Households with hard floors, rugs and pets want floors kept clean without daily work. They need a cordless robot vacuum and mop cleaner that finds its way through the rooms by itself, also in the dark. It must pass under low furniture and between chair legs, cross door sills, stop at stairs and notice when it touches something. It returns to a charging dock that is already in production.

The owner empties the dust and refills the water without turning the robot over. Hair round the brushes must be removable without tools from the workshop. A robot that stands still must not wet the floor. It works indoors, several times a week.

| Target or limit | Value |
|---|---|
| Yearly volume | 100,000 |
| Cost ex works | at most 90 euros |
| Length and width over rigid parts; soft bristles may stand out | at most 390 mm |
| Height | at most 110 mm |
| Mass, dry | at most 4 kg |
| Supply | 14.4 V nominal, rechargeable |
| Running time at the lowest suction | 2.5 h |
| Suction at the highest setting | 4 kPa, 55 W |
| Dust held | at least 0.4 l |
| Water held | at least 200 ml |
| Travelling speed | at least 0.25 m/s |
| Sills and ramps | 20 mm; 8° |
| Light emitted | IEC 60825-1, class 1 |
| Dock | two sprung pins under the nose, 85 mm between centres, 20 V, 1.2 A |

---

## What the rooms ask of it

With water and dust the robot weighs about 3.7 kg, or 36 N. On an 8° ramp each drive wheel must push 36 × sin 8° / 2 = 2.5 N. The worst load is a 20 mm sill. The owner must reach dust and water from above or behind, which decides most of the layout.

## Fitting the height

| Choice | Taken | Rejected, and why |
|---|---|---|
| Mapping | spinning laser ranger in a turret | a camera would save the 17 mm above the 80 mm top, but needs light |
| Ranger's place | forward, x = -83 | in the middle it would stand over the dust bin, which lifts out upward |
| Battery | eight 18650 cells, two high, 136 × 38 × 38 mm | one layer is 76 mm long; caster and roller leave 56 mm |
| Water feed | peristaltic pump | a wick keeps wetting the floor when the robot stops |

The front stack is then fixed: pack from 13.5 to 51.5 mm, board at 55.5, ranger from 65 to 91, cap at 97. The beams leave at 84.5 mm, through a slit from 79.6 to 89.5. Three posts, 4.6 mm wide at 37.5 mm radius, each hide about 7°. The robot's own movement fills these gaps.

Behind the front stack come the bin, then the fan, with the tank round the tail. The bin lifts out under a hinged lid and the tank slides out rearward.

## Wheels that reach down

A 70 mm wheel turning at 87 rpm gives 0.32 m/s. The 370 motor runs at up to 7,000 rpm, so I take 54:1 in three spur stages (56/14, 47/13, 45/12). Two stages of 7.4:1 would need a gear of about 103 teeth. At module 0.5 that is 52 mm across, against a case 43 mm wide.

- **Ramp:** 2.5 N × 35 mm = 0.09 N m, against 0.15 N m rated.
- **Sill:** about 16 N on a wheel × 31.6 mm lever = 0.51 N m, against 0.6 N m peak.
- **Last gear:** 0.6 N m at 18 mm is 33 N on a tooth. With 5 mm width, module 0.8 and a form factor of 0.3 that is 28 MPa at the peak, against acetal's yield of about 65 MPa; the rated 0.15 N m gives 7 MPa, against a fatigue strength of about 25 MPa.

Each wheel hangs on an arm that drops 25°, or 28 mm. When the belly rests on a 20 mm sill, the guard rises 13 mm from its normal 7 mm, and the wheels still reach the floor. The spring gives 15 N × 38.5 / 65 = 8.9 N at the axle. This is less than the wheel's share of the weight, so on a level floor the arms rest on their upper stops and the ride height is fixed. A dropped arm also works a switch that stops the drives.

The full tank lies far behind the axle. Two steel blocks of 0.14 kg each in the nose bring the centre of mass an estimated 13 mm ahead of it. The caster then carries 36 × 13 / 123 = 3.8 N. The blocks are dead mass, but the 4 kg limit has room for them.

## Getting dirt into the bin

The roller turns at 1,300 rpm, driven 7.9:1 by a 385 motor. The motor's 12 W at 10,500 rpm is 0.011 N m, or 0.087 N m at the roller before losses, against 0.055 N m needed. A fixed roller would dig into rugs and miss hollows. This one floats 6.4 mm up and 1.7 mm down, and a silicone bellows follows it to the bin.

Air passes bin, foam, pleated filter, fan, muffler and side grille. The 48 mm impeller at 30,000 rpm has a tip speed of 75 m/s. Air density times speed squared is 6.8 kPa, of which about 60 % should remain.

The bin's inner section of about 2,740 mm² over 193 mm gives 0.53 l, or 0.5 l after its fittings. A rubber flap shuts its inlet when the fan stops.

## Water only while it drives

The tank takes a low bowl of about 12,000 mm² × 15 mm and two horns of about 1,300 mm² × 23 mm. That is 240 ml gross, and an estimated 229 ml after the sloping rear edge and the sockets. Pulling the tank off its spigot lets a sprung poppet close. The pump feeds four outlets above the mop. The pad is 4.5 mm thick in 3 to 4 mm of room, so its pile presses on the floor.

## Feeling edges and furniture

The front half is a bumper with 3 mm travel, two 1 N springs and two switches. It can skew, so a knock on one side works one switch. Three infrared sensors look through its window and four look down for stairs. The front pair sees an edge 24.5 mm before the caster gets there, or 77 ms at 0.32 m/s; whether the robot stops in that time, and how it answers a touch, is to be tested.

## Materials at 100,000 a year

This volume pays for steel moulds, so screw bosses and snaps are moulded in. Main walls are 2 to 2.5 mm, with 1° draft and 0.6° on ribs. The cost aim decides for ABS in the large pieces and brushed motors on wheels and roller. The fan is brushless, for its speed.

| Pieces | Material | Process |
|---|---|---|
| Chassis, shell, lid, bumper, bin, tank, ducts | ABS | injection moulding, slides at side openings and undercuts |
| Cover over the powered board | ABS V0 | injection moulding |
| Gear cases | PC-ABS | injection moulding |
| Hinge arms, bin latch, bumper window | PC | injection moulding |
| Gears, caster wheel | acetal | injection moulding, most gears gated in sunk webs |
| Motor pinions | brass C360 | turned and hobbed |
| Tyres | TPE | moulded over eleven lugs on the rim |
| Bellows, water seals | silicone | pressed |
| Air gaskets | foam | die-cut |
| Hinge clamps; dock contacts | stainless steel 304; brass C260 | stamped |
| Wheel axles | steel C10C | cold-headed |
| Nose weights | steel S235 | sawn and drilled |

Motors, fan, pump, ranger, battery, filter and sensors are bought. The ranger is specified as class 1.

## Wires that let it come apart

Looms run round the wheel housings to plugs at the board's edges. The battery lead has a loop, so the pack can be drawn out and unplugged. The lead to the service board has a 150 mm loop, so it is plugged in before the shell goes on.

## Building and opening it

1. Fit contacts, caster, weights, sensors and brush motors to the chassis.
2. Add roller drive, wheel arms and their housings.
3. Fit pump, hoses, ducts and fan, then board and ranger.
4. Screw on the shell from below; add the bumper.
5. Fit battery, bin, lid and front panel.
6. Fit roller, guard, side brushes and tank.

The owner frees the roller with two finger latches and pulls the side brushes off their square shafts, so hair comes off without workshop tools; the pull is to be tested. The battery lies under four screws.

## Check against the brief

| Target | Verdict |
|---|---|
| 100,000 a year | processes chosen for it; output to be tested |
| Length and width 390 mm | met: 348 × 351 mm with the tank home; 359 mm long with it unlatched and 11 mm out |
| Height 110 mm | met: 97 mm |
| Mass 4 kg | met: 3.4 kg |
| 14.4 V | met |
| 2.5 h | to be tested: 5.2 Ah allows 2.08 A; the estimate is 1.9 A with lightly loaded drives; at rated loads about 2.5 A leaves 2.1 h, a miss that asks for cells of 3.2 Ah instead of 2.6 Ah |
| 4 kPa, 55 W | fan rated for both; pressure at the mouth to be tested |
| Dust 0.4 l | met: 0.5 l |
| Water 200 ml | met by calculation: about 229 ml |
| No water at rest | missed: the pump stops the flow, but the wet pad stays pressed on the floor; tightness of pump and outlets to be tested |
| 0.25 m/s | met: 0.32 m/s |
| 20 mm sill | torque suffices on paper, 0.51 of 0.6 N m; grip not shown: a sharp edge asks for a friction of 31.6 / 15 = 2.1 and rubber gives about 1, so the 1.5 mm deep tread must hook on it or be deepened; this and the passage of belly and mop to be tested |
| 8° ramp | torque suffices without the mop's drag; drag and caster load to be tested |
| Class 1 light | met by the specified ranger; infrared sensors to be tested |
| Dock | spacing met: contacts 85 mm apart; finding it and charging at 20 V to be tested |
| Use several times a week | life of motors, gears and battery to be tested |
| 90 euros | not costed, which must be done before release; ABS, brushed motors and one main board serve it, the mop's lift will add to it |

Weak spots: the mop cannot lift, so the owner must take it off before rugs are cleaned. For the same reason the wet pad wets the floor wherever the robot stands. Before release the mop plate must get a powered lift that takes the pad off the floor at every stop, with a lower rim, a lower seat for the magnet by which the robot knows the mop, and deeper peg sockets: the pad must rise by more than 4.5 − 3 = 1.5 mm, but the rim has only 0.8 mm under the belly, and the magnet's seat 1 mm. A place for the lift's drive must still be found that leaves the tank its 200 ml. None of this is in the model yet: it still has the mop plate without a lift, with the present rim, magnet seat and peg sockets. At full suction the estimated 5.8 A empties the battery in 0.9 h. The bin wipes along its foam gasket each time it goes in; if a wear test fails, the foam needs a smooth skin.

design.py (build123d, millimetres) builds the pieces and their assembly, and ends with product, the parts list, where each made piece names the folder of its shop programs. Its other words: bodies: what moves as one, the first standing still; joins: how the copies of a body hold; joints: a tree, each at 0 in the pose drawn; stops: copies that meet at the end of a range; couples: gears, screws, belts and cables; followers: pushed along until they touch; rolls: how it runs on the floor; springs: their two ends; cables: drawn only; order: each copy with the way it comes from, and how far; show: about six seconds of the product at work; along: threaded on before the wire is fixed; bends: pressed aside as the other moves; limbs: a latch, tab or flap that bends as part of its piece; yearly: how many are made in a year; spec: the ratings, loads, sizes and flows of such a product; drives: what moves each axis. Part 1 of 5:

FILE: design.py
"""Robot vacuum and mop. +x is its tail, +y its right side; the shells have their origin on the floor under the middle of the body."""
import functools
import math

from build123d import *


# Mouldings
WALL, THIN, RIB = 2.5, 2, 1.5
DRAFT, RIB_DRAFT, LAND = 1, 0.6, 2.8
SMALL = dict(d=2.2, pilot=1.75, boss=4.8, clear=2.5, head=4.2, high=1.83)  # thread-forming screw 2.2
LARGE = dict(d=2.9, pilot=2.3, boss=6, clear=3.2, head=5.5, high=2.41)  # thread-forming screw 2.9

# Levels above the floor
FLOOR, SILL, FLANGE = 10, 22, 24.5
DECK, TOP, HEIGHT = 77.5, 80, 97
CEILING = DECK - WALL

# Body
BODY_R, WALL_LEAN = 171.7, 3.3
TOP_R, RIM_Z, RIM_R = 162.5, 79, 163.8
DECK_R, GROOVE_R, GROOVE_Z = 148, 156.5, 74.7
BROW_R, BROW_Z = 154, 68
PAN_R, RAMP_R, FLANGE_R = 144, 156, 161
FENCE_Z, FENCE_ARC = 40, 55
GRILLE_Z, GRILLE_H, GRILLE_ROWS, GRILLE_PITCH, GRILLE_SLOT = 46.5, 28.5, 6, 4.2, 2
GRILLE_X, GRILLE_COLUMNS = 28, ((30, 46), (49.5, 64), (67.5, 82.5))
ROUNDEL_X, ROUNDEL_W = 92.5, 22.5
SHELL_SCREWS = ((-125, 76, 50), (8, 160, 50), (149, 60, 58))  # x, y, seat of the head
TOWER_BORE = 6.8

# Turret, buttons, lid
TURRET_X, CAP_R, CAP_Z, BADGE_D, FACE_T = -83, 37.5, 89.5, 33, 0.6
BEZEL_R, BEZEL_Z, HOLE_R, SURROUND_R = 46.7, 79.6, 48.2, 53.5
PLATE_HALF, PLATE_CORNER, PLATE_SCREW = 49, 21, 36.5
POST_W, POSTS = 4.6, 3
BUTTON_Y, BUTTON_D, BUTTON_TRAVEL = 66.5, 18.5, 0.3
SEAM_X, SEAM_GAP, SKIRT_Z = -70.5, 0.5, 76
LIP_X, LIP_R, LIP_RISE = 167, 40, 2.3
HINGE_X, HINGE_Z, HINGE_Y, HINGE_W, HINGE_PIN, LID_OPEN = -82, 70.5, 95, 14, 2.5, 95
NECK_IN, NECK_OUT, FOOT_X0, FOOT_X1 = 15.2, 20.6, -67, -52
LEG_T, KNUCKLE_D = 5, 6.4
CLAMP_X0, CLAMP_X1, CLAMP_HALF, CLAMP_T, CLAMP_SCREW = -86.5, -71.5, 16, 1.5, (-76, 12.5)  # the plate over each hinge
PANEL_HOOKS, HOOK_CATCH, PANEL_PEG, PANEL_PEG_D = ((-143, 20), (-119, 80), (-79, 120)), 70.5, (-108, 62), 3
WIFI_AT, RESET_AT, PORT_AT = (-54.5, -62), (-42, -62), (-25, -68)

# Bumper
BUMPER_END, BUMPER_TOP, BUMPER_FOOT, BUMPER_TRAVEL = -7, 75.5, 24.2, 3
LIP_OUT, LIP_TOP, BUMPER_OUT, BUMPER_WALL = 176, 32.5, 2.7, 3.8
BUMPER_IN, STRIP_R = BROW_R + BUMPER_TRAVEL + 0.1, RAMP_R + BUMPER_TRAVEL + 0.1  # these two edges take a knock, on the brow and on the rim
WINDOW_Z0, WINDOW_Z1, WINDOW_END, WINDOW_T, WINDOW_BEVEL = 34, 71, -14, 2, 12
STRIP_SCREW_R, STRIP_SEAT, STRIP_SCREWS = 167.5, 26, (19, 56, 85.5)  # degrees from the nose
PEG_AT, PEG_D, PEG_PLAY = (163, 29), 4, 0.6  # radius, degrees from the nose
LEDGES = (-78, -48, 0, 48, 78)
RETURN_Y, RETURN_Z, RETURN_D, RETURN_X0, RETURN_L = 58, 34, 6, -152, 16
BUMP_X, BUMP_Y, BUMP_Z = -122, 99, 28.5
EYE_ANGLES, EYE_Z, EYE_R = (-50, 0, 50), 45, 154.7
CLIFFS = ((-145.5, 35, 76.5), (-17.5, 156, 0))  # x, y, angle
CLIFF_L, CLIFF_W, CLIFF_H, CLIFF_Z = 19, 6, 10, 26

# Underside
CASTER_X, CASTER_WELL, CASTER_ROOF, CASTER_D, CASTER_TRAIL = -128, 45, 33, 42, 7
CASTER_WHEEL, CASTER_WIDE, STEM_D, STEM_Z0, STEM_TOP = 22, 15, 4, 25.5, 42
CONTACT_X, CONTACT_Y, CONTACT_L, CONTACT_W, CONTACT_T = -125, 42.5, 25, 9, 0.4
PACK_X, PACK_L, PACK_W, PACK_Z, PACK_LEAD_Y = -79, 136, 38, 13.5, 22
NOSE_X, NOSE_Y, NOSE_Z, NOSE_WEIGHT, NOSE_PITCH = -118, 41, 22, (30, 25, 25), 16  # two weights keep the caster down when the tank is full
COVER_X0, COVER_X1, COVER_HALF = -107, -50, 70
SKID_X0, SKID_X1, SKID_HALF, SKID_RAMP = -56, -52, 32, 25  # the skid's sole, and the angle of the ramp that leads a sill's edge onto it
COVER_SCREWS = ((-54, 50), (-103.6, 50))
BRUSH_X, BRUSH_Y, DISH_Z, DISH_R0, DISH_R1 = -88, 107, 20, 23, 36
BRUSH_REACH, BRUSH_ARM, BRUSH_ARMS, HUB_Z0, HUB_Z1, HUB_D = 82, 35, 3, 6, 15, 23
BRUSH_POSE = {-1: 175, 1: 195}
BRUSH_SQUARE, BRUSH_MOTOR, BRUSH_EAR_Z = 5, (-11, -14), 30
BRUSH_EARS = ((9, -16), (-12, -32))  # from the brush's axis, on the right side

# Wheel arms
AXLE_X, WHEEL_D, WHEEL_Y, WHEEL_W, RIM_D, TREADS = 2, 70, 107, 17, 58, 22
RIM_CROWN, RIM_KEYS, RIM_KEY = 0.15, 11, (1.5, 9, 5)  # lugs under the tyre: high, long, wide
AXLE_Z = WHEEL_D / 2
PIVOT_X, PIVOT_Z, PIVOT_D, PIVOT_L, DRIFT_D, ARM_DROP = -63, 31, 3, 26, 2, 25
CASE_Y, CASE_DEEP, CASE_R, NOSE_R, ARM_TILT = 130, 15.5, 21.5, 15.5, 14
WHEEL_TRAIN = ((0.5, 14, 56), (0.6, 13, 47), (0.8, 12, 45))  # module, pinion, wheel
WHEEL_PLANES = (2.4, 5.8, 10.2, 15.2)
SHIFT, BACKLASH, GEAR_PIN, AXLE_D, AXLE_TIP = 0.3, 0.1, 2, 6, 5.5
CASE_SCREWS = ((-24, 26.3), (9, 21.8), (-26, -15.2))
BAY_X0, BAY_X1, BAY_Y0, BAY_Y1, BAY_Z = -73, 44, 102.5, 151.5, 35.5
OPENING_X0, OPENING_X1, OPENING_STEP, ARM_STOP_X = -47, 26, 128, -54
POD_HIGH, POD_LOW = 74.5, 67.5
POD_SCREWS = ((50.5, 109), (31, 156), (-77.5, 126))
SPRING_X0, SPRING_X1, SPRING_Y, SPRING_Z, SPRING_D = -61, 27, 133.5, 69.5, 6.5
DROP_X, DROP_Y = -52, 115
STRIKER_R, STRIKER_D, STRIKER_L, DROP_PRESSED = 13.7, 2.4, 11, 5.3  # the pin that works the drop switch: from the motor's axis; the lever's tip over the holes when the arm is down

# Roller
ROLLER_X, ROLLER_Z, ROLLER_D, CORE_D, ROLLER_HALF, ROLLER_TWIST = -20, 20, 40, 20, 76, 80  # the twist of each leg of a row's V
SHROUD_R, SHROUD_Z, SHROUD_HALF, THROAT_HALF = 23.5, 12.2, 80, 35
FLOAT_X, FLOAT_Z, FLOAT_Y, FLOAT_LIFT, FLOAT_SINK = -53, 28, 62, 11, 3  # on a level floor the housing rests on its bristles, 3 degrees (1.7 mm) above its stop
ROLLER_TRAIN, IDLER, ROLLER_LEAN = ((0.6, 12, 44), (0.6, 12, 26)), 17, 20
ROLLER_PLANES, ROLLER_DEEP, ROLLER_SQUARE = (2.4, 6.8, 10.3), 10.7, 5
ROLLER_COVER_SCREWS, ROLLER_LUG = ((-25.2, 16.2), (11, 13)), (25.8, -4.8)
GUARD_X0, GUARD_X1, GUARD_HALF, GUARD_Z = -49.2, 17, 96, 7
MOUTH_X0, MOUTH_X1, WIRE_Y, WIRE_D, LATCH_Y = -35.8, -4.2, 27, 1.2, 56
SCRAPER_X, SCRAPER_SCREWS = 10.5, (-66, 0, 66)
HATCH_X0, HATCH_X1, HATCH_HALF = -49.5, 21.5, 97
WEIGHT_X, WEIGHT_Y, WEIGHT_Z, WEIGHT, WEIGHT_PITCH = -34, -59, 47, (16, 42, 10), 26
FRAME_SCREW_Y = 38

# Bin and its well
WELL_X0, WELL_X1, WELL_HALF, WELL_Z = -12, 86, 100, 57.5
SLOPE_TOP, SLOPE_ANGLE, SLOPE_FOOT = -4, 48, 28
PORT_DOWN, PORT_L, PORT_W, PORT_SEAL, PORT_LIP, PANEL_HALF = 22.5, 76, 24, 1.2, 66, 55
BIN_HALF, BIN_Z0, BIN_Z1, BIN_BACK, BIN_X1 = 98.6, FLOOR + WALL, 73, 59, 84  # 0.5 litres
FILTER_L, FILTER_H, FILTER_T, FILTER_Z = 176, 50, 14, 43
OUTLET_L, OUTLET_H = 100, 18
TOOL_X, TOOL_DEEP = 34, 5.5

# Fan and ducts
FAN_X, FAN_Z0, FAN_Z1, FAN_R, FAN_EAR_Z, FAN_MOUTH = 119.5, 50, 66, 29, 52, 34
FAN_EARS, GROMMET, GROMMET_T = ((142, 28.5), (142, -28.5), (106, -44)), (4, 6, 9), 1.5  # bore, groove, outside; flange and groove
SNOUT_X0, SNOUT_X1 = 93, 120
DUCT_TOP, DUCT_SCREWS = 70.2, ((127, 42, 48.2), (56, 121, 30))
PLENUM_H, PLENUM_HALF, PLENUM_R, PLENUM_SCREW, COLLAR_Z = 14, 46, 21.5, (106, 44, 39), 48

# Tank, mop and water
TANK_X, TANK_HALF, TANK_Z0, TANK_SEAM, TANK_DECK, TANK_TOP, TANK_OUT = 100, 130.5, 11, 26, 30, 53, 11
TOWER_R, TOWER_Y, TANK_GAP, NICHE_X = 152, 46, 0.5, 152.2
RAIL_Y, RAIL_X0, RAIL_X1, RAIL_PLAY = 62, 102, 130, 0.2  # the play is over and under the roof of the bay
CATCH_HALF, CATCH_Z0, CATCH_TRAVEL, CATCH_POST, CATCH_WING = 20, 33, 2.5, (159.5, 25), 47
FILLER = (161, 38)  # radius, degrees from the tail
MOP_X0, MOP_FRONT, MOP_KNEE, MOP_R, MOP_Z = 26, 90, 98, 168, 4
PAD_T, TAPE_T = 4.5, 1  # the pad's pile is thicker than the room under the plate, and so presses on the floor
HEM_W, HEM_HALF, HEM_T = 9, 80, 3  # the folded tape along the pad's front edge
MOP_PEGS, MOP_PEG_D, MOP_PEG_TOP, HOLD_MAGNET = ((112, 100), (112, -100), (150, 0)), 9, 14, (6, 3)
DRIP_X, DRIP_YS, SPIGOT_Y, SPIGOT_Z = 92.6, (-54, -18, 18, 54), -80, 18
PUMP_X, PUMP_Y, PUMP_Z, PUMP_EARS, PUMP_PORTS = 61, -124, 33, ((-11, -13), (10, -14)), (6, -4)
HOSE_D, HOSE_BORE, HOSE_BEND = 4.5, 2.5, 12

# Electrics
BOARD_X0, BOARD_X1, BOARD_HALF, BOARD_R, BOARD_Z, BOARD_T, SCREW_HOLE, POST_HOLE = -116, -55, 82, 3, 55.5, 1.6, 2.7, 7.4
BOARD_SCREWS = ((-109, 62), (-61, 77))
TONGUE_X, TONGUE_HALF = -22, 17  # the board runs on over the roller's hood, and carries the computer there
FRONT_PLUGS = {"left sensors": -49, "dock": -36.3, "eyes": -20.5, "battery": 22.5, "thermistor": 35.2, "right sensors": 49}  # y
REAR_PLUGS, SIDE_PLUGS = {"service": -52, "lidar": -27, "roller": 26}, {"tail": -103.7, "brush": -88.5, "wheel": -75}  # y; x
SHIELD_Z, SHIELD_T = 64.4, 1.2
LIDAR_Z, LIDAR_R, LIDAR_BELT, LIDAR_HEAD = 65, 36, 46, 65
LIDAR_EARS = ((-95, 42), (-66, 39))
SPEAKER_ANGLE, SPEAKER_R, SPEAKER_D = -70, 164.6, 28
HALL_X, HALL_Y, HALL_BOARD = 90.5, 74, (1.2, 20, 20)  # the board that tells whether bin and mop are in: thick, wide, high
BIN_MAGNET, MOP_MAGNET = (HALL_Y - 4, FILTER_Z - 15), (HALL_X + 1.5, HALL_Y + 4)  # y, z in the filter's frame; x, y in the mop plate

ADD, CUT, KEEP = Mode.ADD, Mode.SUBTRACT, Mode.INTERSECT
SIDES = (-1, 1)  # left, right


# ---------------------------------------------------------------- sketches and features

def sin(degrees):
    return math.sin(math.radians(degrees))


def cos(degrees):
    return math.cos(math.radians(degrees))


def tan(degrees):
    return math.tan(math.radians(degrees))


def polar(radius, degrees, about=(0, 0)):
    return about[0] + radius * cos(degrees), about[1] + radius * sin(degrees)


def pairs(points):
    """Each place of the right side, and its twin on the left."""
    return [(p[0], s * p[1], *p[2:]) for p in points for s in SIDES]


def nose(radius, degrees):
    """The left and the right place at that angle from the nose."""
    return pairs([polar(radius, 180 - degrees)])


def wall_r(z):
    """Radius of the leaning side wall at a height."""
    return BODY_R - (z - SILL) * tan(WALL_LEAN)


def rect(x0, x1, y0, y1, r=0):
    with BuildSketch() as sketch:
        with Locations(((x0 + x1) / 2, (y0 + y1) / 2)):
            RectangleRounded(abs(x1 - x0), abs(y1 - y0), r) if r else Rectangle(abs(x1 - x0), abs(y1 - y0))
    return sketch.sketch


def patch(at, long, wide, r=0, angle=0):
    return Pos(*at[:2]) * Rot(0, 0, angle) * rect(-long / 2, long / 2, -wide / 2, wide / 2, r)


def discs(d, *points):
    with BuildSketch() as sketch:
        with Locations(*[p[:2] for p in points or [(0, 0)]]):
            Circle(d / 2)
    return sketch.sketch


def outline(*points, r=0):
    if sum(a[0] * b[1] - b[0] * a[1] for a, b in zip(points, points[1:] + points[:1])) < 0:
        points = points[::-1]
    with BuildSketch() as sketch:
        Polygon(*points, align=None)
        if r:
            fillet(sketch.vertices(), r)
    return sketch.sketch


def link(a, ra, b, rb):
    """Two circles and the tangents between them."""
    way = math.degrees(math.atan2(b[1] - a[1], b[0] - a[0]))
    open_by = math.degrees(math.acos((ra - rb) / math.dist(a, b)))
    with BuildSketch() as sketch:
        with BuildLine():
            first = ThreePointArc(polar(ra, way + open_by, a), polar(ra, way + 180, a), polar(ra, way - open_by, a))
            second = ThreePointArc(polar(rb, way - open_by, b), polar(rb, way, b), polar(rb, way + open_by, b))
            Line(first @ 1, second @ 0)
            Line(second @ 1, first @ 0)
        make_face()
    return sketch.sketch


def slot(a, b, wide):
    return link(a, wide / 2, b, wide / 2)


def both(sketch):
    """A plan of the right side, with its mirror image."""
    with BuildSketch() as twins:
        add(sketch)
        mirror(about=Plane.XZ)
    return twins.sketch


def prism(sketch, a, b, lean=DRAFT, at=None, on=Plane.XY):
    """The sketch drawn out from level a to level b. It narrows toward b by the draft, and has its own size at the level `at` (a, if left out)."""
    solids = []
    for face in sketch.faces():
        with BuildPart() as feature:
            extrude(Pos(0, 0, a) * face, amount=abs(b - a), dir=(0, 0, b - a))
            if lean:
                draft(feature.faces().filter_by(lambda f: abs(f.normal_at().Z) < 0.01), Plane((0, 0, a if at is None else at), z_dir=(0, 0, b - a)), lean)
        solids.append(on.location * feature.part.solid())
    return solids


def pad(sketch, z0, z1, mode=ADD, lean=DRAFT, at=None):
    """A plan (x, y), extruded along z."""
    add(prism(sketch, z0, z1, lean, at), mode=mode)


def ridged(sketch, parting, reach):
    """A plan, drawn out to both sides of a parting line, with draft."""
    return prism(sketch, parting, parting + reach, RIB_DRAFT)[0] + prism(sketch, parting, parting - reach, RIB_DRAFT)[0]


def across(sketch, y0, y1, mode=ADD, lean=0):
    """A side view (x, z), extruded along y."""
    add(prism(sketch, -y0, -y1, lean, on=Plane.XZ), mode=mode)


def along(sketch, x0, x1, mode=ADD, lean=0):
    """An end view (y, z), extruded along x."""
    add(prism(sketch, x0, x1, lean, on=Plane.YZ), mode=mode)


def drill(d, points, z0, z1):
    pad(discs(d, *points), z0, z1, CUT, 0)


def pilots(screw, points, z0, z1):
    """Cored holes for thread-forming screws, from their mouth z0."""
    pad(discs(screw["pilot"] + 0.06, *points), z0, z1, CUT, RIB_DRAFT)


def long_bore(d, at, z0, z1, middle):
    """A long moulded bore: a land of its size at `middle`, and draft toward both ends."""
    flare = lambda z: (d / 2 + max(abs(z - middle) - LAND / 2, 0) * tan(RIB_DRAFT), z)
    spin([(0, z0), *map(flare, (z0, middle - LAND / 2, middle + LAND / 2, z1)), (0, z1)], at=[at], mode=CUT)


def bosses(screw, points, z0, z1, floor=None):
    """Screw bosses from z0 to their seat z1, cored down to `floor`."""
    pad(discs(screw["boss"], *points), z0, z1, lean=RIB_DRAFT, at=z1)
    pilots(screw, points, z1, z0 if floor is None else floor)


def turned(points, a0=0, a1=360, at=(0, 0)):
    """A half section (r, z), revolved about an upright axis."""
    with BuildPart() as feature:
        revolve(Rot(0, 0, a0) * (Plane.XZ * outline(*points)), Axis.Z, a1 - a0)
    return Pos(*at[:2]) * feature.part


def spin(points, a0=0, a1=360, at=((0, 0),), mode=ADD):
    add([turned(points, a0, a1, p) for p in at], mode=mode)


def skin(inside, outside, z0=0, z1=90):
    """The layer between two depths under the leaning side wall."""
    return turned([(wall_r(z0) - inside, z0), (wall_r(z0) - outside, z0), (wall_r(z1) - outside, z1), (wall_r(z1) - inside, z1)], 180, 540)


def drum(depth):
    """All that lies further than `depth` inside the leaning side wall."""
    return turned([(0, 0), (wall_r(0) - depth, 0), (wall_r(90) - depth, 90), (0, 90)], 180, 540)


def handed(part, side):
    """Gear cases are drawn for the left side; the right one is the mirror image."""
    with BuildPart() as piece:
        add(part)
        if side > 0:
            mirror(about=Plane.XZ, mode=Mode.REPLACE)
    return piece.part


# ---------------------------------------------------------------- top shell, panel, lid, turret

def grille_panel():
    return slot((GRILLE_X + GRILLE_H / 2, GRILLE_Z), (ROUNDEL_X - 2, GRILLE_Z), GRILLE_H)


def roundel(grow=0):
    with BuildSketch() as sketch:
        with Locations((ROUNDEL_X, GRILLE_Z)):
            Ellipse(ROUNDEL_W / 2 + grow, GRILLE_H / 2 - 1.2 + grow)
    return sketch.sketch


def grille_slots():
    """Six rows in three columns; the end slots follow the round front end of the panel and the edge of the roundel."""
    with BuildSketch() as sketch:
        for row in range(GRILLE_ROWS):
            rise = (row - (GRILLE_ROWS - 1) / 2) * GRILLE_PITCH
            bow = 1 - math.sqrt(1 - (2 * rise / GRILLE_H) ** 2)
            for column, (x0, x1) in enumerate(GRILLE_COLUMNS):
                x0 += GRILLE_H / 2 * bow * (column == 0)
                x1 += (ROUNDEL_W / 2 * bow - 4) * (column == 2)
                with Locations(((x0 + x1) / 2, GRILLE_Z + rise)):
                    SlotOverall(x1 - x0, GRILLE_SLOT)
    return sketch.sketch


def turret_plate(grow=0):
    return patch((TURRET_X, 0), 2 * (PLATE_HALF + grow), 2 * (PLATE_HALF + grow), PLATE_CORNER + grow)


BUTTONS = pairs([(TURRET_X, BUTTON_Y)])
TURRET_SCREWS, TURRET_PEGS = pairs([(TURRET_X - PLATE_SCREW, PLATE_SCREW)]), pairs([(TURRET_X + PLATE_SCREW, PLATE_SCREW)])
TURRET_SEAT, BUTTON_CUP, SERVICE_Z = 73.5, 70, 69
SERVICE_SCREWS, SERVICE_SOCKET = ((-48, -76), (-36, -52)), (-25, -50.5)
CATCH_RECESS, GRIP_RECESS = (-27, 14.5, 72.7), (102, 19, 71.5)  # x, half width, floor


CLAMP_Z = HINGE_Z + KNUCKLE_D / 2 + 0.05
CLAMP_HOLES = [(CLAMP_SCREW[0], s * CLAMP_SCREW[1]) for s in SIDES]
CLAMP_SCREWS = pairs([(x, HINGE_Y + y) for x, y in CLAMP_HOLES])


def clamp_plan(grow=0, y=0):
    return rect(CLAMP_X0 - grow, CLAMP_X1 + grow, y - CLAMP_HALF - grow, y + CLAMP_HALF + grow, 2 + grow)


def hinge_slots():
    return both(rect(CLAMP_X0 + 0.2, FOOT_X1 + 1, HINGE_Y - HINGE_W / 2 - 0.3, HINGE_Y + HINGE_W / 2 + 0.3, 0.5))


def cradle_slots():
    return both(patch((HINGE_X, HINGE_Y), HINGE_PIN + 0.1, HINGE_W + 6.6))


def hook_slots():
    with BuildSketch() as sketch:
        for x, y in pairs(PANEL_HOOKS):
            add(patch((x - 0.4, y), 2.8, HOOK_W + 0.6))
    return sketch.sketch


def latch_notch():
    return rect(WELL_X0 - 5, WELL_X0 + 3, -CATCH_RECESS[1] + 1, CATCH_RECESS[1] - 1)


def make_top_shell():
    inner = wall_r(GROOVE_Z - WALL) - WALL
    well = rect(WELL_X0, WELL_X1 + 0.4, -WELL_HALF - 0.4, WELL_HALF + 0.4, 4)
    recesses = [(rect(CATCH_RECESS[0], WELL_X0 + 2, -CATCH_RECESS[1], CATCH_RECESS[1], 1.5), rect(CATCH_RECESS[0] - THIN, WELL_X0 + 2, -CATCH_RECESS[1] - THIN, CATCH_RECESS[1] + THIN), CATCH_RECESS[2]),
                (rect(WELL_X1 - 3, GRIP_RECESS[0], -GRIP_RECESS[1], GRIP_RECESS[1], 2.5), rect(WELL_X1 - 2, GRIP_RECESS[0] + THIN, -GRIP_RECESS[1] - THIN, GRIP_RECESS[1] + THIN), GRIP_RECESS[2])]
    with BuildPart() as shell:
        # rear half: deck, bevel, groove, rim and side wall
        spin([(0, CEILING), (DECK_R - 0.4, CEILING), (GROOVE_R - 0.4, GROOVE_Z - WALL), (inner, GROOVE_Z - WALL), (BODY_R - WALL, SILL), (wall_r(SILL + RIB), SILL), (wall_r(SILL + RIB), SILL + RIB),
              (wall_r(RIM_Z - 0.7), RIM_Z - 0.7), (wall_r(RIM_Z) - 0.7, RIM_Z), (RIM_R + 0.3, RIM_Z), (RIM_R, GROOVE_Z), (GROOVE_R, GROOVE_Z), (DECK_R, DECK), (0, DECK)], -90, 90)
        across(outline((-1, SILL - 1), (1, SILL - 1), (0, GROOVE_Z - WALL), (-1, GROOVE_Z - WALL)), -BODY_R - 1, BODY_R + 1, CUT)
        # front half: deck and brow, with the ledges that carry the bumper
        spin([(0, CEILING), (BROW_R - WALL, CEILING), (BROW_R - WALL + 0.2, BROW_Z), (BROW_R + 0.2, BROW_Z), (BROW_R, DECK - 0.6), (DECK_R, DECK), (0, DECK)], 90, 270)
        for angle in LEDGES:
            pad(patch(polar(BROW_R + 3.5, 180 + angle), 10, 12, 1, angle), BUMPER_TOP - THIN - 0.2, BUMPER_TOP - 2 * THIN - 0.2, lean=0)
        # tank opening and finger notch
        pad(rect(TANK_X - 5, 200, -TANK_HALF - TANK_GAP, TANK_HALF + TANK_GAP), SILL - 1, TANK_TOP + TANK_GAP, CUT, at=TANK_SEAM)
        along(discs(120, (0, GROOVE_Z + 60.8)), RIM_R - 4, BODY_R + 1, CUT)
        # grilles
        for s in SIDES:
            add(skin(0.5, -1, 25, 65) & prism(grille_panel() + roundel(1.2) - roundel(), -s * 120, -s * 180, 0, on=Plane.XZ)[0], mode=CUT)
            across(grille_slots(), s * 145, s * 180, CUT)
        # bin well, with the recesses for the latch and the finger
        pad(rect(WELL_X0 - THIN, WELL_X1 + 0.4 + THIN, -WELL_HALF - 0.4 - THIN, WELL_HALF + 0.4 + THIN, 4 + THIN), CEILING + 1, WELL_Z, at=DECK)
        for _, cup, z in recesses:
            pad(cup, CEILING + 1, z - THIN)
        pad(well, DECK + 1, WELL_Z - 1, CUT, at=DECK)
        for hollow, _, z in recesses:
            pad(hollow, DECK + 1, z, CUT)
        pad(latch_notch(), WELL_Z - 1, CATCH_RECESS[2] - THIN, CUT)
        # turret opening, with a lug in each corner
        pad(turret_plate(0.2), CEILING - 1, DECK + 1, CUT, 0)
        pad((turret_plate(2.2) - discs(2 * BEZEL_R, (TURRET_X, 0))) & both(rect(TURRET_X - 60, TURRET_X - 27, 27, 60) + rect(TURRET_X + 27, TURRET_X + 60, 27, PLATE_SCREW + 4)), CEILING, TURRET_SEAT - THIN, lean=0)
        pad(turret_plate(0.2), TURRET_SEAT, DECK, CUT, 0)
        pad(discs(SMALL["boss"], *TURRET_SCREWS), TURRET_SEAT - 1, TURRET_SEAT - 7, lean=RIB_DRAFT, at=TURRET_SEAT - 7)
        pilots(SMALL, TURRET_SCREWS, TURRET_SEAT, TURRET_SEAT - 7)
        drill(3.2, TURRET_PEGS, TURRET_SEAT - 3, TURRET_SEAT)
        # hinge cradles and slots, and the sunk seats of their clamps
        pad(both(clamp_plan(0.3 + THIN, HINGE_Y)), CEILING + 1, CLAMP_Z - THIN)
        pad(discs(SMALL["boss"], *CLAMP_SCREWS), CLAMP_Z - 1, CLAMP_Z - 6, lean=RIB_DRAFT, at=CLAMP_Z - 6)
        for y in (HINGE_Y - HINGE_W / 2 - 1.7, HINGE_Y + HINGE_W / 2 + 1.7):
            pad(both(patch((HINGE_X, y), 7.5, 2.8)), CEILING + 1, HINGE_Z - 3.5)
        pad(cradle_slots(), HINGE_Z - HINGE_PIN / 2 - 0.05, DECK + 1, CUT, -RIB_DRAFT)
        pad(both(clamp_plan(0.3, HINGE_Y)), DECK + 1, CLAMP_Z, CUT, at=CLAMP_Z)
        pad(hinge_slots(), CLAMP_Z - THIN - 0.5, DECK + 1, CUT, -RIB_DRAFT)
        pilots(SMALL, CLAMP_SCREWS, CLAMP_Z, CLAMP_Z - 6)
        # button cups
        pad(discs(BUTTON_D + 6.4, *BUTTONS), CEILING + 1, BUTTON_CUP - THIN)
        pad(discs(BUTTON_D + 2.8, *BUTTONS), DECK + 1, BUTTON_CUP, CUT, at=DECK)
        drill(4.4, BUTTONS, BUTTON_CUP - 3, BUTTON_CUP + 1)
        # keepers and holes for the panel's hooks and pegs, and the service openings
        drill(PANEL_PEG_D + 0.2, pairs([PANEL_PEG]), CEILING - 1, DECK + 1)
        for x, y in pairs(PANEL_HOOKS):
            pad(patch((x + 1.6, y), 1.8, HOOK_W), CEILING + 1, HOOK_CATCH, lean=RIB_DRAFT)
        pad(hook_slots(), DECK + 1, HOOK_CATCH - 1, CUT, -RIB_DRAFT, at=HOOK_CATCH)
        pad(discs(6, WIFI_AT) + discs(2, RESET_AT) + slot((PORT_AT[0], PORT_AT[1] - 7), (PORT_AT[0], PORT_AT[1] + 7), 10), CEILING - 1, DECK + 1, CUT, 0)
        bosses(SMALL, SERVICE_SCREWS, CEILING + 1, SERVICE_Z + 1, CEILING + 1.1)
        # bosses for the screws from below
        for x, y, seat in SHELL_SCREWS:
            root = CEILING if math.hypot(x, y) < DECK_R else GROOVE_Z - WALL
            bosses(LARGE, pairs([(x, y)]), root + 1.6, seat + WALL, root + 0.5)
    return shell.part


def grey_top():
    """The whole grey disc with its skirt, from which panel and lid are parted."""
    with BuildPart() as top:
        spin([(0, DECK), (TOP_R - THIN, DECK), (TOP_R - THIN + 0.1, SKIRT_Z), (TOP_R, SKIRT_Z), (TOP_R - 0.1, TOP - 0.6), (TOP_R - 0.8, TOP), (0, TOP)], 90, 450)
        spin([(0, DECK - 1), (HOLE_R, DECK - 1), (HOLE_R, TOP - 1.6), (HOLE_R + 1.2, TOP - 0.4), (SURROUND_R - 0.3, TOP - 0.4), (SURROUND_R, TOP), (SURROUND_R, TOP + 1), (0, TOP + 1)], at=[(TURRET_X, 0)], mode=CUT)
    return top.part


HOOK_T, HOOK_W, BARB = 1.4, 7, 0.7


def make_front_panel():
    with BuildPart() as panel:
        add(grey_top())
        edge = SEAM_X - SEAM_GAP / 2
        across(outline((edge + 0.2, SKIRT_Z - 1), (200, SKIRT_Z - 1), (200, TOP + 1), (edge - 1.4, TOP + 1), (edge, TOP - 0.4)), -200, 200, CUT)
        drill(BUTTON_D + 0.3, BUTTONS, DECK - 1, TOP + 1)
        catch = HOOK_CATCH - 0.15
        hook = ((-HOOK_T, DECK + 0.5), (0.12 - HOOK_T, catch - 2.4), (0, catch - 2.4), (BARB + 0.1, catch - 0.6), (BARB + 0.1, catch), (0, catch), (0, DECK + 0.5))
        pad(discs(PANEL_PEG_D, *pairs([PANEL_PEG])), DECK + 0.3, CEILING, lean=0)  # pegs that keep the hooks on their keepers
        for x, y in pairs(PANEL_HOOKS):  # snap hooks under the deck
            with BuildPart():
                across(outline(*[(x + 0.9 + out, z) for out, z in hook]), y - HOOK_W, y + HOOK_W)
                pad(patch((x, y), 10, HOOK_W), DECK + 1, catch - 3, KEEP, RIB_DRAFT, at=DECK)
    return panel.part


def make_lid():
    edge, ball = SEAM_X + SEAM_GAP / 2, (LIP_X, 0, TOP + LIP_RISE - LIP_R)
    with BuildPart() as lid:
        add(grey_top())
        across(outline((-200, SKIRT_Z - 1), (edge + 3.1, SKIRT_Z - 1), (edge, TOP - 0.5), (edge + 0.03, TOP + 1), (-200, TOP + 1)), -200, 200, CUT)
        with BuildPart() as lip:  # finger lip
            with Locations(Location(ball, (0, 90, 0))):
                Sphere(LIP_R)
            pad(discs(2 * TOP_R - 1.8), TOP - 1, TOP + 5, KEEP, 0)
        with Locations(Location(ball, (0, 90, 0))):
            Sphere(LIP_R - WALL, mode=CUT)
        for s in SIDES:  # studs that locate the hinge arms
            pad(discs(2, *[(FOOT_X1 - 2.2, s * HINGE_Y + d) for d in (-3, 3)]), DECK + 0.5, DECK - THIN, lean=0)
    return lid.part


def neck_section(outer=NECK_OUT):
    """The goose neck seen from the side, about its pin."""
    return (discs(2 * outer) - discs(2 * NECK_IN)) & outline((0, 0), polar(40, -LID_OPEN), (40, -40), (40, DECK - HINGE_Z), (10, DECK - HINGE_Z))


NECK_GROOVES, NECK_GROOVE = (-3.7, 0, 3.7), 1.6


def make_hinge_arm():
    """Drawn about its pin, which lies along z; +y is up."""
    top = DECK - HINGE_Z
    leg = (Rot(0, 0, -LID_OPEN) * rect(0, NECK_OUT + 1, KNUCKLE_D / 2 - LEG_T, KNUCKLE_D / 2) & discs(2 * NECK_OUT)) + discs(KNUCKLE_D)
    heel, toe = FOOT_X0 - HINGE_X + 0.5, FOOT_X1 - HINGE_X
    side = neck_section() + leg + outline((heel, top), (toe, top), (toe, top - RIB), (NECK_OUT - 1, top - 2 * THIN), (heel, top - 2 * THIN))
    with BuildPart() as arm:
        for s in SIDES:
            pad(side, 0, s * HINGE_W / 2, lean=RIB_DRAFT)
        for z in NECK_GROOVES:
            with BuildPart(mode=CUT):
                along(rect(-NECK_OUT + 1.8, top - 2 * THIN - 0.5, z - NECK_GROOVE / 2, z + NECK_GROOVE / 2), NECK_OUT + 1, 0, lean=RIB_DRAFT)
                drill(2 * NECK_OUT - 3.6, [(0, 0)], -HINGE_W, HINGE_W)
        drill(HINGE_PIN - 0.01, [(0, 0)], -HINGE_W, HINGE_W)  # a light press, as PC cracks under steady stress; the pin's knurl holds it
        for z in (-3, 3):  # notches for the lid's studs
            pad(rect(toe - 3.3, toe + 1, top - 2 * THIN, top + 1), z - 1.05, z + 1.05, CUT, 0)
    return arm.part


def make_hinge_clamp():
    """Keeps the hinge in its cradle, and is the stop of the open lid. Its origin is abreast of the robot's middle, in line with the hinge."""
    with BuildPart() as clamp:
        pad(clamp_plan(), 0, CLAMP_T, lean=0)
        drill(SMALL["clear"], CLAMP_HOLES, 0, CLAMP_T)
    return clamp.part


BUTTON_FREE = 0.5  # room over the flange, so that the panel never holds a key down
BUTTON_FLANGE = 0.8  # leaves room in the cup for the gate's vestige


def make_button():
    """Its origin is the middle of its top face."""
    r, rim, tip = BUTTON_D / 2, DECK - TOP - BUTTON_FREE, SWITCH_TOP - TOP
    with BuildPart() as button:
        spin([(0, -0.3), (r - 3.2, -0.3), (r - 2.6, 0), (r - 0.3, 0), (r - 0.05, -0.3), (r, rim), (r + BUTTON_FLANGE, rim), (r + BUTTON_FLANGE, rim - 1.2), (r - 1.3, rim - 1.2), (r - 1.3, -1.2), (r - 1.9, -1.9), (2.1, -1.9), (1.85, tip), (0, tip)])
        spin([(0, tip), (1, tip), (0.85, -2.2), (0, -2.2)], mode=CUT)
    return button.part


SWITCH_TOP = BOARD_Z + BOARD_T + 5
PLATE_TRIM = 0.3  # leaves room in the shell's opening for the gate's vestige


def make_turret_guard():
    """Bezel, three posts and cap in one; its origin is on the floor under the lidar's axis."""
    cups = [(x - TURRET_X, y) for x, y in TURRET_SCREWS]
    with BuildPart() as guard:
        pad(Pos(-TURRET_X, 0) * turret_plate(-PLATE_TRIM) - discs(2 * BEZEL_R - 3), DECK - THIN, DECK, lean=0)
        spin([(CAP_R + 1.4, DECK - 2.6), (BEZEL_R - 2, DECK - 1), (BEZEL_R - 1.8, DECK - THIN), (BEZEL_R, DECK - THIN), (BEZEL_R, DECK), (BEZEL_R - 0.1, BEZEL_Z - 0.5), (BEZEL_R - 0.7, BEZEL_Z), (BEZEL_R - 2, BEZEL_Z), (BEZEL_R - 3, BEZEL_Z - 0.9), (CAP_R + 1.5, DECK - 0.8)], 60, 420)
        spin([(0, HEIGHT - 2.6), (CAP_R - 3, HEIGHT - 2.6), (CAP_R - 2.2, HEIGHT - 3.4), (CAP_R - 2, CAP_Z), (CAP_R, CAP_Z), (CAP_R - 0.15, HEIGHT - 0.9), (CAP_R - 1, HEIGHT), (CAP_R - 1.5, HEIGHT), (CAP_R - 1.5, HEIGHT - FACE_T), (0, HEIGHT - FACE_T)], 60, 420)
        post = turned([(CAP_R - 2, CAP_Z + 2), (CAP_R - 1.8, DECK - 2.2), (CAP_R + 4, DECK - 1.6), (CAP_R + 4, DECK - 0.2), (CAP_R + 0.4, DECK + 2.4), (CAP_R, CAP_Z), (CAP_R - 0.4, CAP_Z + 2)], -15, 15)
        post &= prism(outline((-POST_W / 2 + 0.2, DECK - 3), (POST_W / 2 - 0.2, DECK - 3), (POST_W / 2 - 0.2, DECK + 2.4), (POST_W / 2, CAP_Z - 1.4), (POST_W / 2 + 1.4, CAP_Z), (POST_W / 2 + 1.4, CAP_Z + 3), (-POST_W / 2 - 1.4, CAP_Z + 3), (-POST_W / 2 - 1.4, CAP_Z), (-POST_W / 2, CAP_Z - 1.4), (-POST_W / 2 + 0.2, DECK + 2.4)), 0, 60, 0, on=Plane.YZ)[0]
        with PolarLocations(0, POSTS):
            add(post)
        pad(discs(8, *cups), DECK - 1, TURRET_SEAT, lean=0)
        drill(4.8, cups, TURRET_SEAT + 1.8, TOP)
        drill(SMALL["clear"], cups, TURRET_SEAT, DECK)
        pad(discs(4.4, *[(-x, y) for x, y in cups]), DECK - 1, TURRET_SEAT, lean=0)
        pad(discs(3, *[(-x, y) for x, y in cups]), TURRET_SEAT, TURRET_SEAT - THIN, lean=0)
    return guard.part


CAP_FACE_D = 2 * CAP_R - 3.2


def make_cap_face():
    with BuildPart() as face:
        pad(discs(CAP_FACE_D) - discs(BADGE_D + 0.8), 0, FACE_T, lean=0)
    return face.part


def make_cap_disc():
    with BuildPart() as disc:
        pad(discs(BADGE_D), 0, FACE_T, lean=0)
    return disc.part


def make_port_cap():
    with BuildPart() as cap:
        pad(slot((0, -7), (0, 7), 10.4), -WALL, 0, lean=0)
        pad(slot((0, -7), (0, 7), 7), -WALL, -1.5, CUT, 0)
    return cap.part


# ---------------------------------------------------------------- bumper

def window_band(grow=0, out=0):
    """The window with its bevelled edges and round ends; `out` carries it on past the bumper's face."""
    z0, z1, bevel = WINDOW_Z0 - grow, WINDOW_Z1 + grow, tan(WINDOW_BEVEL)
    corners = ((z0 + WINDOW_T * bevel, -WINDOW_T), (z0 - out * bevel, out), (z1 + out * bevel, out), (z1 - WINDOW_T * bevel, -WINDOW_T))
    return turned([(bumper_r(z) + depth, z) for z, depth in corners], 90, 270) & prism(rect(-200, WINDOW_END + grow, z0 - 0.2, z1 + 0.2, 4), -200, 200, 0, on=Plane.XZ)[0]


def eye_openings():
    """The sensors' openings in the bumper, seen from the front."""
    with BuildSketch() as sketch:
        for angle in EYE_ANGLES:
            add(patch(((BODY_R - 4) * sin(angle), EYE_Z + 1), 26 * cos(angle), 12, 2))
    return sketch.sketch


def peg_slots(grow):
    """The slots in which the bumper's pegs slide. Their front ends hold it against its springs."""
    with BuildSketch() as sketch:
        for x, y in nose(*PEG_AT):
            add(patch((x + BUMPER_TRAVEL / 2 + 0.2, y), PEG_D + BUMPER_TRAVEL + 0.5 + 2 * grow, PEG_D + PEG_PLAY + 2 * grow, PEG_D / 2 - 0.2 + grow))
    return sketch.sketch


STRIP_POINTS = [p for angle in STRIP_SCREWS for p in nose(STRIP_SCREW_R, angle)]
SWITCH_FREE, STRIP_BOSS = 7.8, 33  # the lever's tip from the switch's holes


def bumper_r(z):
    return wall_r(z) + BUMPER_OUT


def make_bumper():
    flange, brow = BUMPER_TOP - THIN, BUMPER_TOP - 2.8
    with BuildPart() as bumper:
        spin([(LIP_OUT - 3.4, BUMPER_FOOT), (LIP_OUT - 0.8, BUMPER_FOOT), (LIP_OUT, BUMPER_FOOT + 0.8), (LIP_OUT - 0.1, LIP_TOP - 1.3), (LIP_OUT - 0.7, LIP_TOP - 0.5), (bumper_r(LIP_TOP), LIP_TOP), (bumper_r(brow), brow),
              (bumper_r(brow) - 2.8, BUMPER_TOP), (BUMPER_IN, BUMPER_TOP), (BUMPER_IN, flange + 0.25), (bumper_r(flange) - BUMPER_WALL, flange - 0.25), (bumper_r(LIP_TOP) - BUMPER_WALL, LIP_TOP - 0.5), (LIP_OUT - 3.5, LIP_TOP - 3.5)], 90, 270)
        across(outline((BUMPER_END - 0.6, 20), (5, 20), (5, TOP), (BUMPER_END, TOP)), -200, 200, CUT)
        pad(both(outline((WINDOW_END - 3, LIP_OUT), (BUMPER_END + 1, LIP_OUT - 2.6), (BUMPER_END + 1, 180), (WINDOW_END - 3, 180))), SILL, LIP_TOP + 3, CUT, -DRAFT)  # the lip runs out
        add(window_band(0.15, 0.5), mode=CUT)
        along(eye_openings(), -200, -60, CUT)
        with BuildPart() as inside:  # screw bosses, and the ribs that bear on the springs and switches
            for x, y in STRIP_POINTS:
                pad(slot((x, y), (x * 1.03, y * 1.03), SMALL["boss"]), STRIP_BOSS, STRIP_SEAT, lean=RIB_DRAFT)
            for y, face in ((RETURN_Y, RETURN_X0), (BUMP_Y - 4, BUMP_X - SWITCH_FREE - 1.1)):
                pad(both(outline((face - 25, y - 0.95), (face, y - 0.65), (face, y + 0.65), (face - 25, y + 0.95))), flange + 1, LIP_TOP - 2, lean=RIB_DRAFT, at=RETURN_Z)
            pad(both(rect(RETURN_X0 - 2, RETURN_X0 + 3, RETURN_Y - 0.6, RETURN_Y + 0.6)), RETURN_Z - RETURN_D / 2 + 0.6, RETURN_Z + RETURN_D / 2 - 0.6, lean=0)  # tongues in the springs
            spin([(0, SILL), (LIP_OUT - 1.5, SILL), (LIP_OUT - 1.5, LIP_TOP - 1.5), *[(bumper_r(z) - WINDOW_T - 0.3, z) for z in (LIP_TOP, TOP)], (0, TOP)], mode=KEEP)
        pilots(SMALL, STRIP_POINTS, STRIP_SEAT, STRIP_BOSS + 1)
    return bumper.part


def make_bumper_window():
    with BuildPart() as window:
        add(window_band())
    return window.part


def make_bumper_strip():
    with BuildPart() as strip:
        spin([(STRIP_R, SILL), (LIP_OUT - 3, SILL), (LIP_OUT - 1.8, BUMPER_FOOT - 0.8), (LIP_OUT - 1.8, BUMPER_FOOT), (STRIP_R, BUMPER_FOOT)], 90, 270)
        pad(rect(BUMPER_END - 0.6, 5, -200, 200), SILL - 1, SILL + 5, CUT, 0)
        pad(discs(6.4, *STRIP_POINTS), BUMPER_FOOT - 0.5, STRIP_SEAT, lean=0)
        drill(4.6, STRIP_POINTS, SILL, SILL + 2)
        drill(SMALL["clear"], STRIP_POINTS, SILL, STRIP_SEAT)
        pad(discs(PEG_D, *nose(*PEG_AT)), BUMPER_FOOT, FLANGE + WALL, lean=0)
    return strip.part


# ---------------------------------------------------------------- chassis

def reach(stage):
    module, pinion, wheel = stage
    return module * (pinion + wheel) / 2


def swung(point, about, degrees):
    """A point of the side view, turned anticlockwise."""
    x, z = point[0] - about[0], point[1] - about[1]
    return about[0] + x * cos(degrees) - z * sin(degrees), about[1] + x * sin(degrees) + z * cos(degrees)


# shafts of a wheel's gear case, from its axle: motor, first and second cluster
WHEEL_SHAFTS = [polar(sum(map(reach, WHEEL_TRAIN[k:])), 180 - ARM_TILT) for k in range(3)]


def striker(drop):
    """Where the striker lies in the side view, with the arm dropped by an angle. At the arm's stop it stands over the switch."""
    x, z = swung((AXLE_X + WHEEL_SHAFTS[0][0], AXLE_Z + WHEEL_SHAFTS[0][1]), (PIVOT_X, PIVOT_Z), -ARM_DROP)
    return swung((DROP_X, z - math.sqrt(STRIKER_R ** 2 - (DROP_X - x) ** 2)), (PIVOT_X, PIVOT_Z), ARM_DROP - drop)


DROP_Z = striker(ARM_DROP)[1] - STRIKER_D / 2 - DROP_PRESSED

def case_edge(x, side, drop=0):
    """Height of the gear case's straight upper (1) or lower (-1) edge at x, with the arm dropped by an angle."""
    normal = 180 - ARM_TILT - side * math.degrees(math.acos((CASE_R - NOSE_R) / math.hypot(*WHEEL_SHAFTS[0])))
    motor = (AXLE_X + WHEEL_SHAFTS[0][0], AXLE_Z + WHEEL_SHAFTS[0][1])
    a, b = (swung(p, (PIVOT_X, PIVOT_Z), -drop) for p in (polar(NOSE_R, normal, motor), polar(CASE_R, normal, (AXLE_X, AXLE_Z))))
    return a[1] + (b[1] - a[1]) * (x - a[0]) / (b[0] - a[0])


def floor_at(x, y):
    """Top of the chassis's floor."""
    dish = min(max((DISH_R1 - math.hypot(x - BRUSH_X, abs(y) - BRUSH_Y)) / (DISH_R1 - DISH_R0), 0), 1) * (DISH_Z - FLOOR)
    ramp = min(max(math.hypot(x, y) - PAN_R, 0), SILL - FLOOR)
    return FLOOR + WALL + max(dish, ramp)


def posts(screw, points, seat):
    """Bosses that stand on the floor."""
    pad(discs(screw["boss"], *points), FLOOR - 2, seat, lean=RIB_DRAFT, at=seat)
    pilots(screw, points, seat, max(floor_at(*points[0][:2]) + 0.3, seat - 6.5 * screw["pilot"]))


def tank_plan(grow, far=200):
    return rect(TANK_X - grow, far, -TANK_HALF - grow, TANK_HALF + grow, 1.5 + max(grow, -1))


def tower_plan(grow, niche=True):
    """The tank's two high horns, and the niche of the latch between them."""
    plan = (tank_plan(grow) - discs(2 * (TOWER_R - grow))) - rect(0, 210, -TOWER_Y + grow, TOWER_Y - grow)
    return plan + rect(NICHE_X - grow, 200, -TOWER_Y - 2, TOWER_Y + 2) if niche else plan


def wheel_bay(inset=0):
    return rect(BAY_X0 + inset, BAY_X1 - inset, BAY_Y0 + inset, BAY_Y1 - inset, 6 - inset)


def wheel_opening():
    y0, y1, x1 = BAY_Y0 + THIN + 0.7, BAY_Y1 - THIN - 0.7, BAY_X1 - THIN - 0.8
    return outline((OPENING_X0, y0), (x1 - 4, y0), (x1, y0 + 4), (x1, OPENING_STEP), (OPENING_X1, OPENING_STEP), (OPENING_X1, y1), (ARM_STOP_X, y1), (ARM_STOP_X, OPENING_STEP), (OPENING_X0, OPENING_STEP))


def pack_plan(grow):
    return patch((PACK_X, 0), PACK_W + 2 * grow, PACK_L + 2 * grow, 0.5 + grow)


def cliff_plan(long, wide):
    with BuildSketch() as sketch:
        for x, y, angle in CLIFFS:
            add(both(patch((x, y), long, wide, 0.8, angle)))
    return sketch.sketch


def hatch():
    return rect(HATCH_X0, HATCH_X1, -HATCH_HALF, HATCH_HALF, 2)


def lead_notch():
    """A slot down the whole front wall of the battery's bay: the pack's socket and lead pass along it."""
    return prism(patch((PACK_X - PACK_W / 2, PACK_LEAD_Y), 13, 13), PACK_ROOF + 5, FLOOR - 5, RIB_DRAFT, PACK_Z)


def rail_slots():
    """The tank's rails slide in from behind."""
    return both(rect(RAIL_X0 - 0.1, 150, RAIL_Y - 1.3, RAIL_Y + 1.3) + rect(RAIL_X1, 150, RAIL_Y, RAIL_Y + 5))


def spigot_slot():
    return rect(TANK_X - 4, TANK_X + 20, SPIGOT_Y - 2.7, SPIGOT_Y + 2.7)


def dish(lift, out):
    rise = DISH_Z - FLOOR
    return [(0, 5), (DISH_R1 + out + 2, 5), (DISH_R1 + out + 2, FLOOR + lift - 0.5), (DISH_R1 + out - 2, FLOOR + lift + 0.15 * rise), (DISH_R0 + out + 3, FLOOR + lift + 0.85 * rise), (DISH_R0 + out - 2, DISH_Z + lift), (0, DISH_Z + lift)]


NOSE_HOLES = [(s * NOSE_PITCH / 2, 0) for s in SIDES]
NOSE_SCREWS = pairs([(NOSE_X + x, NOSE_Y) for x, _ in NOSE_HOLES])
BRUSHES = pairs([(BRUSH_X, BRUSH_Y)])
BRUSH_SCREWS = [(BRUSH_X + x, BRUSH_Y + y) for x, y in BRUSH_EARS]
PUMP_SCREWS, PUMP_SEAT = [(PUMP_X + x, PUMP_Y + y) for x, y in PUMP_EARS], PUMP_Z + 8
PACK_ROOF, LOW_ROOF, HIGH_ROOF = PACK_Z + PACK_W, TANK_DECK + TANK_GAP, TANK_TOP + TANK_GAP
SADDLE_Z, SPIGOT_SCREW, SPIGOT_EAR = FLOAT_Z + PIVOT_D / 2 + 0.1, (DRIP_X, SPIGOT_Y - 8), SPIGOT_Z
SWITCH = dict(long=12.8, high=6.5, thick=5.8, below=1.5, pitch=6.5)  # subminiature microswitch 13 x 6
WINDOW_HALF, WINDOW_SILL = PLENUM_HALF + 9, LOW_ROOF - 1
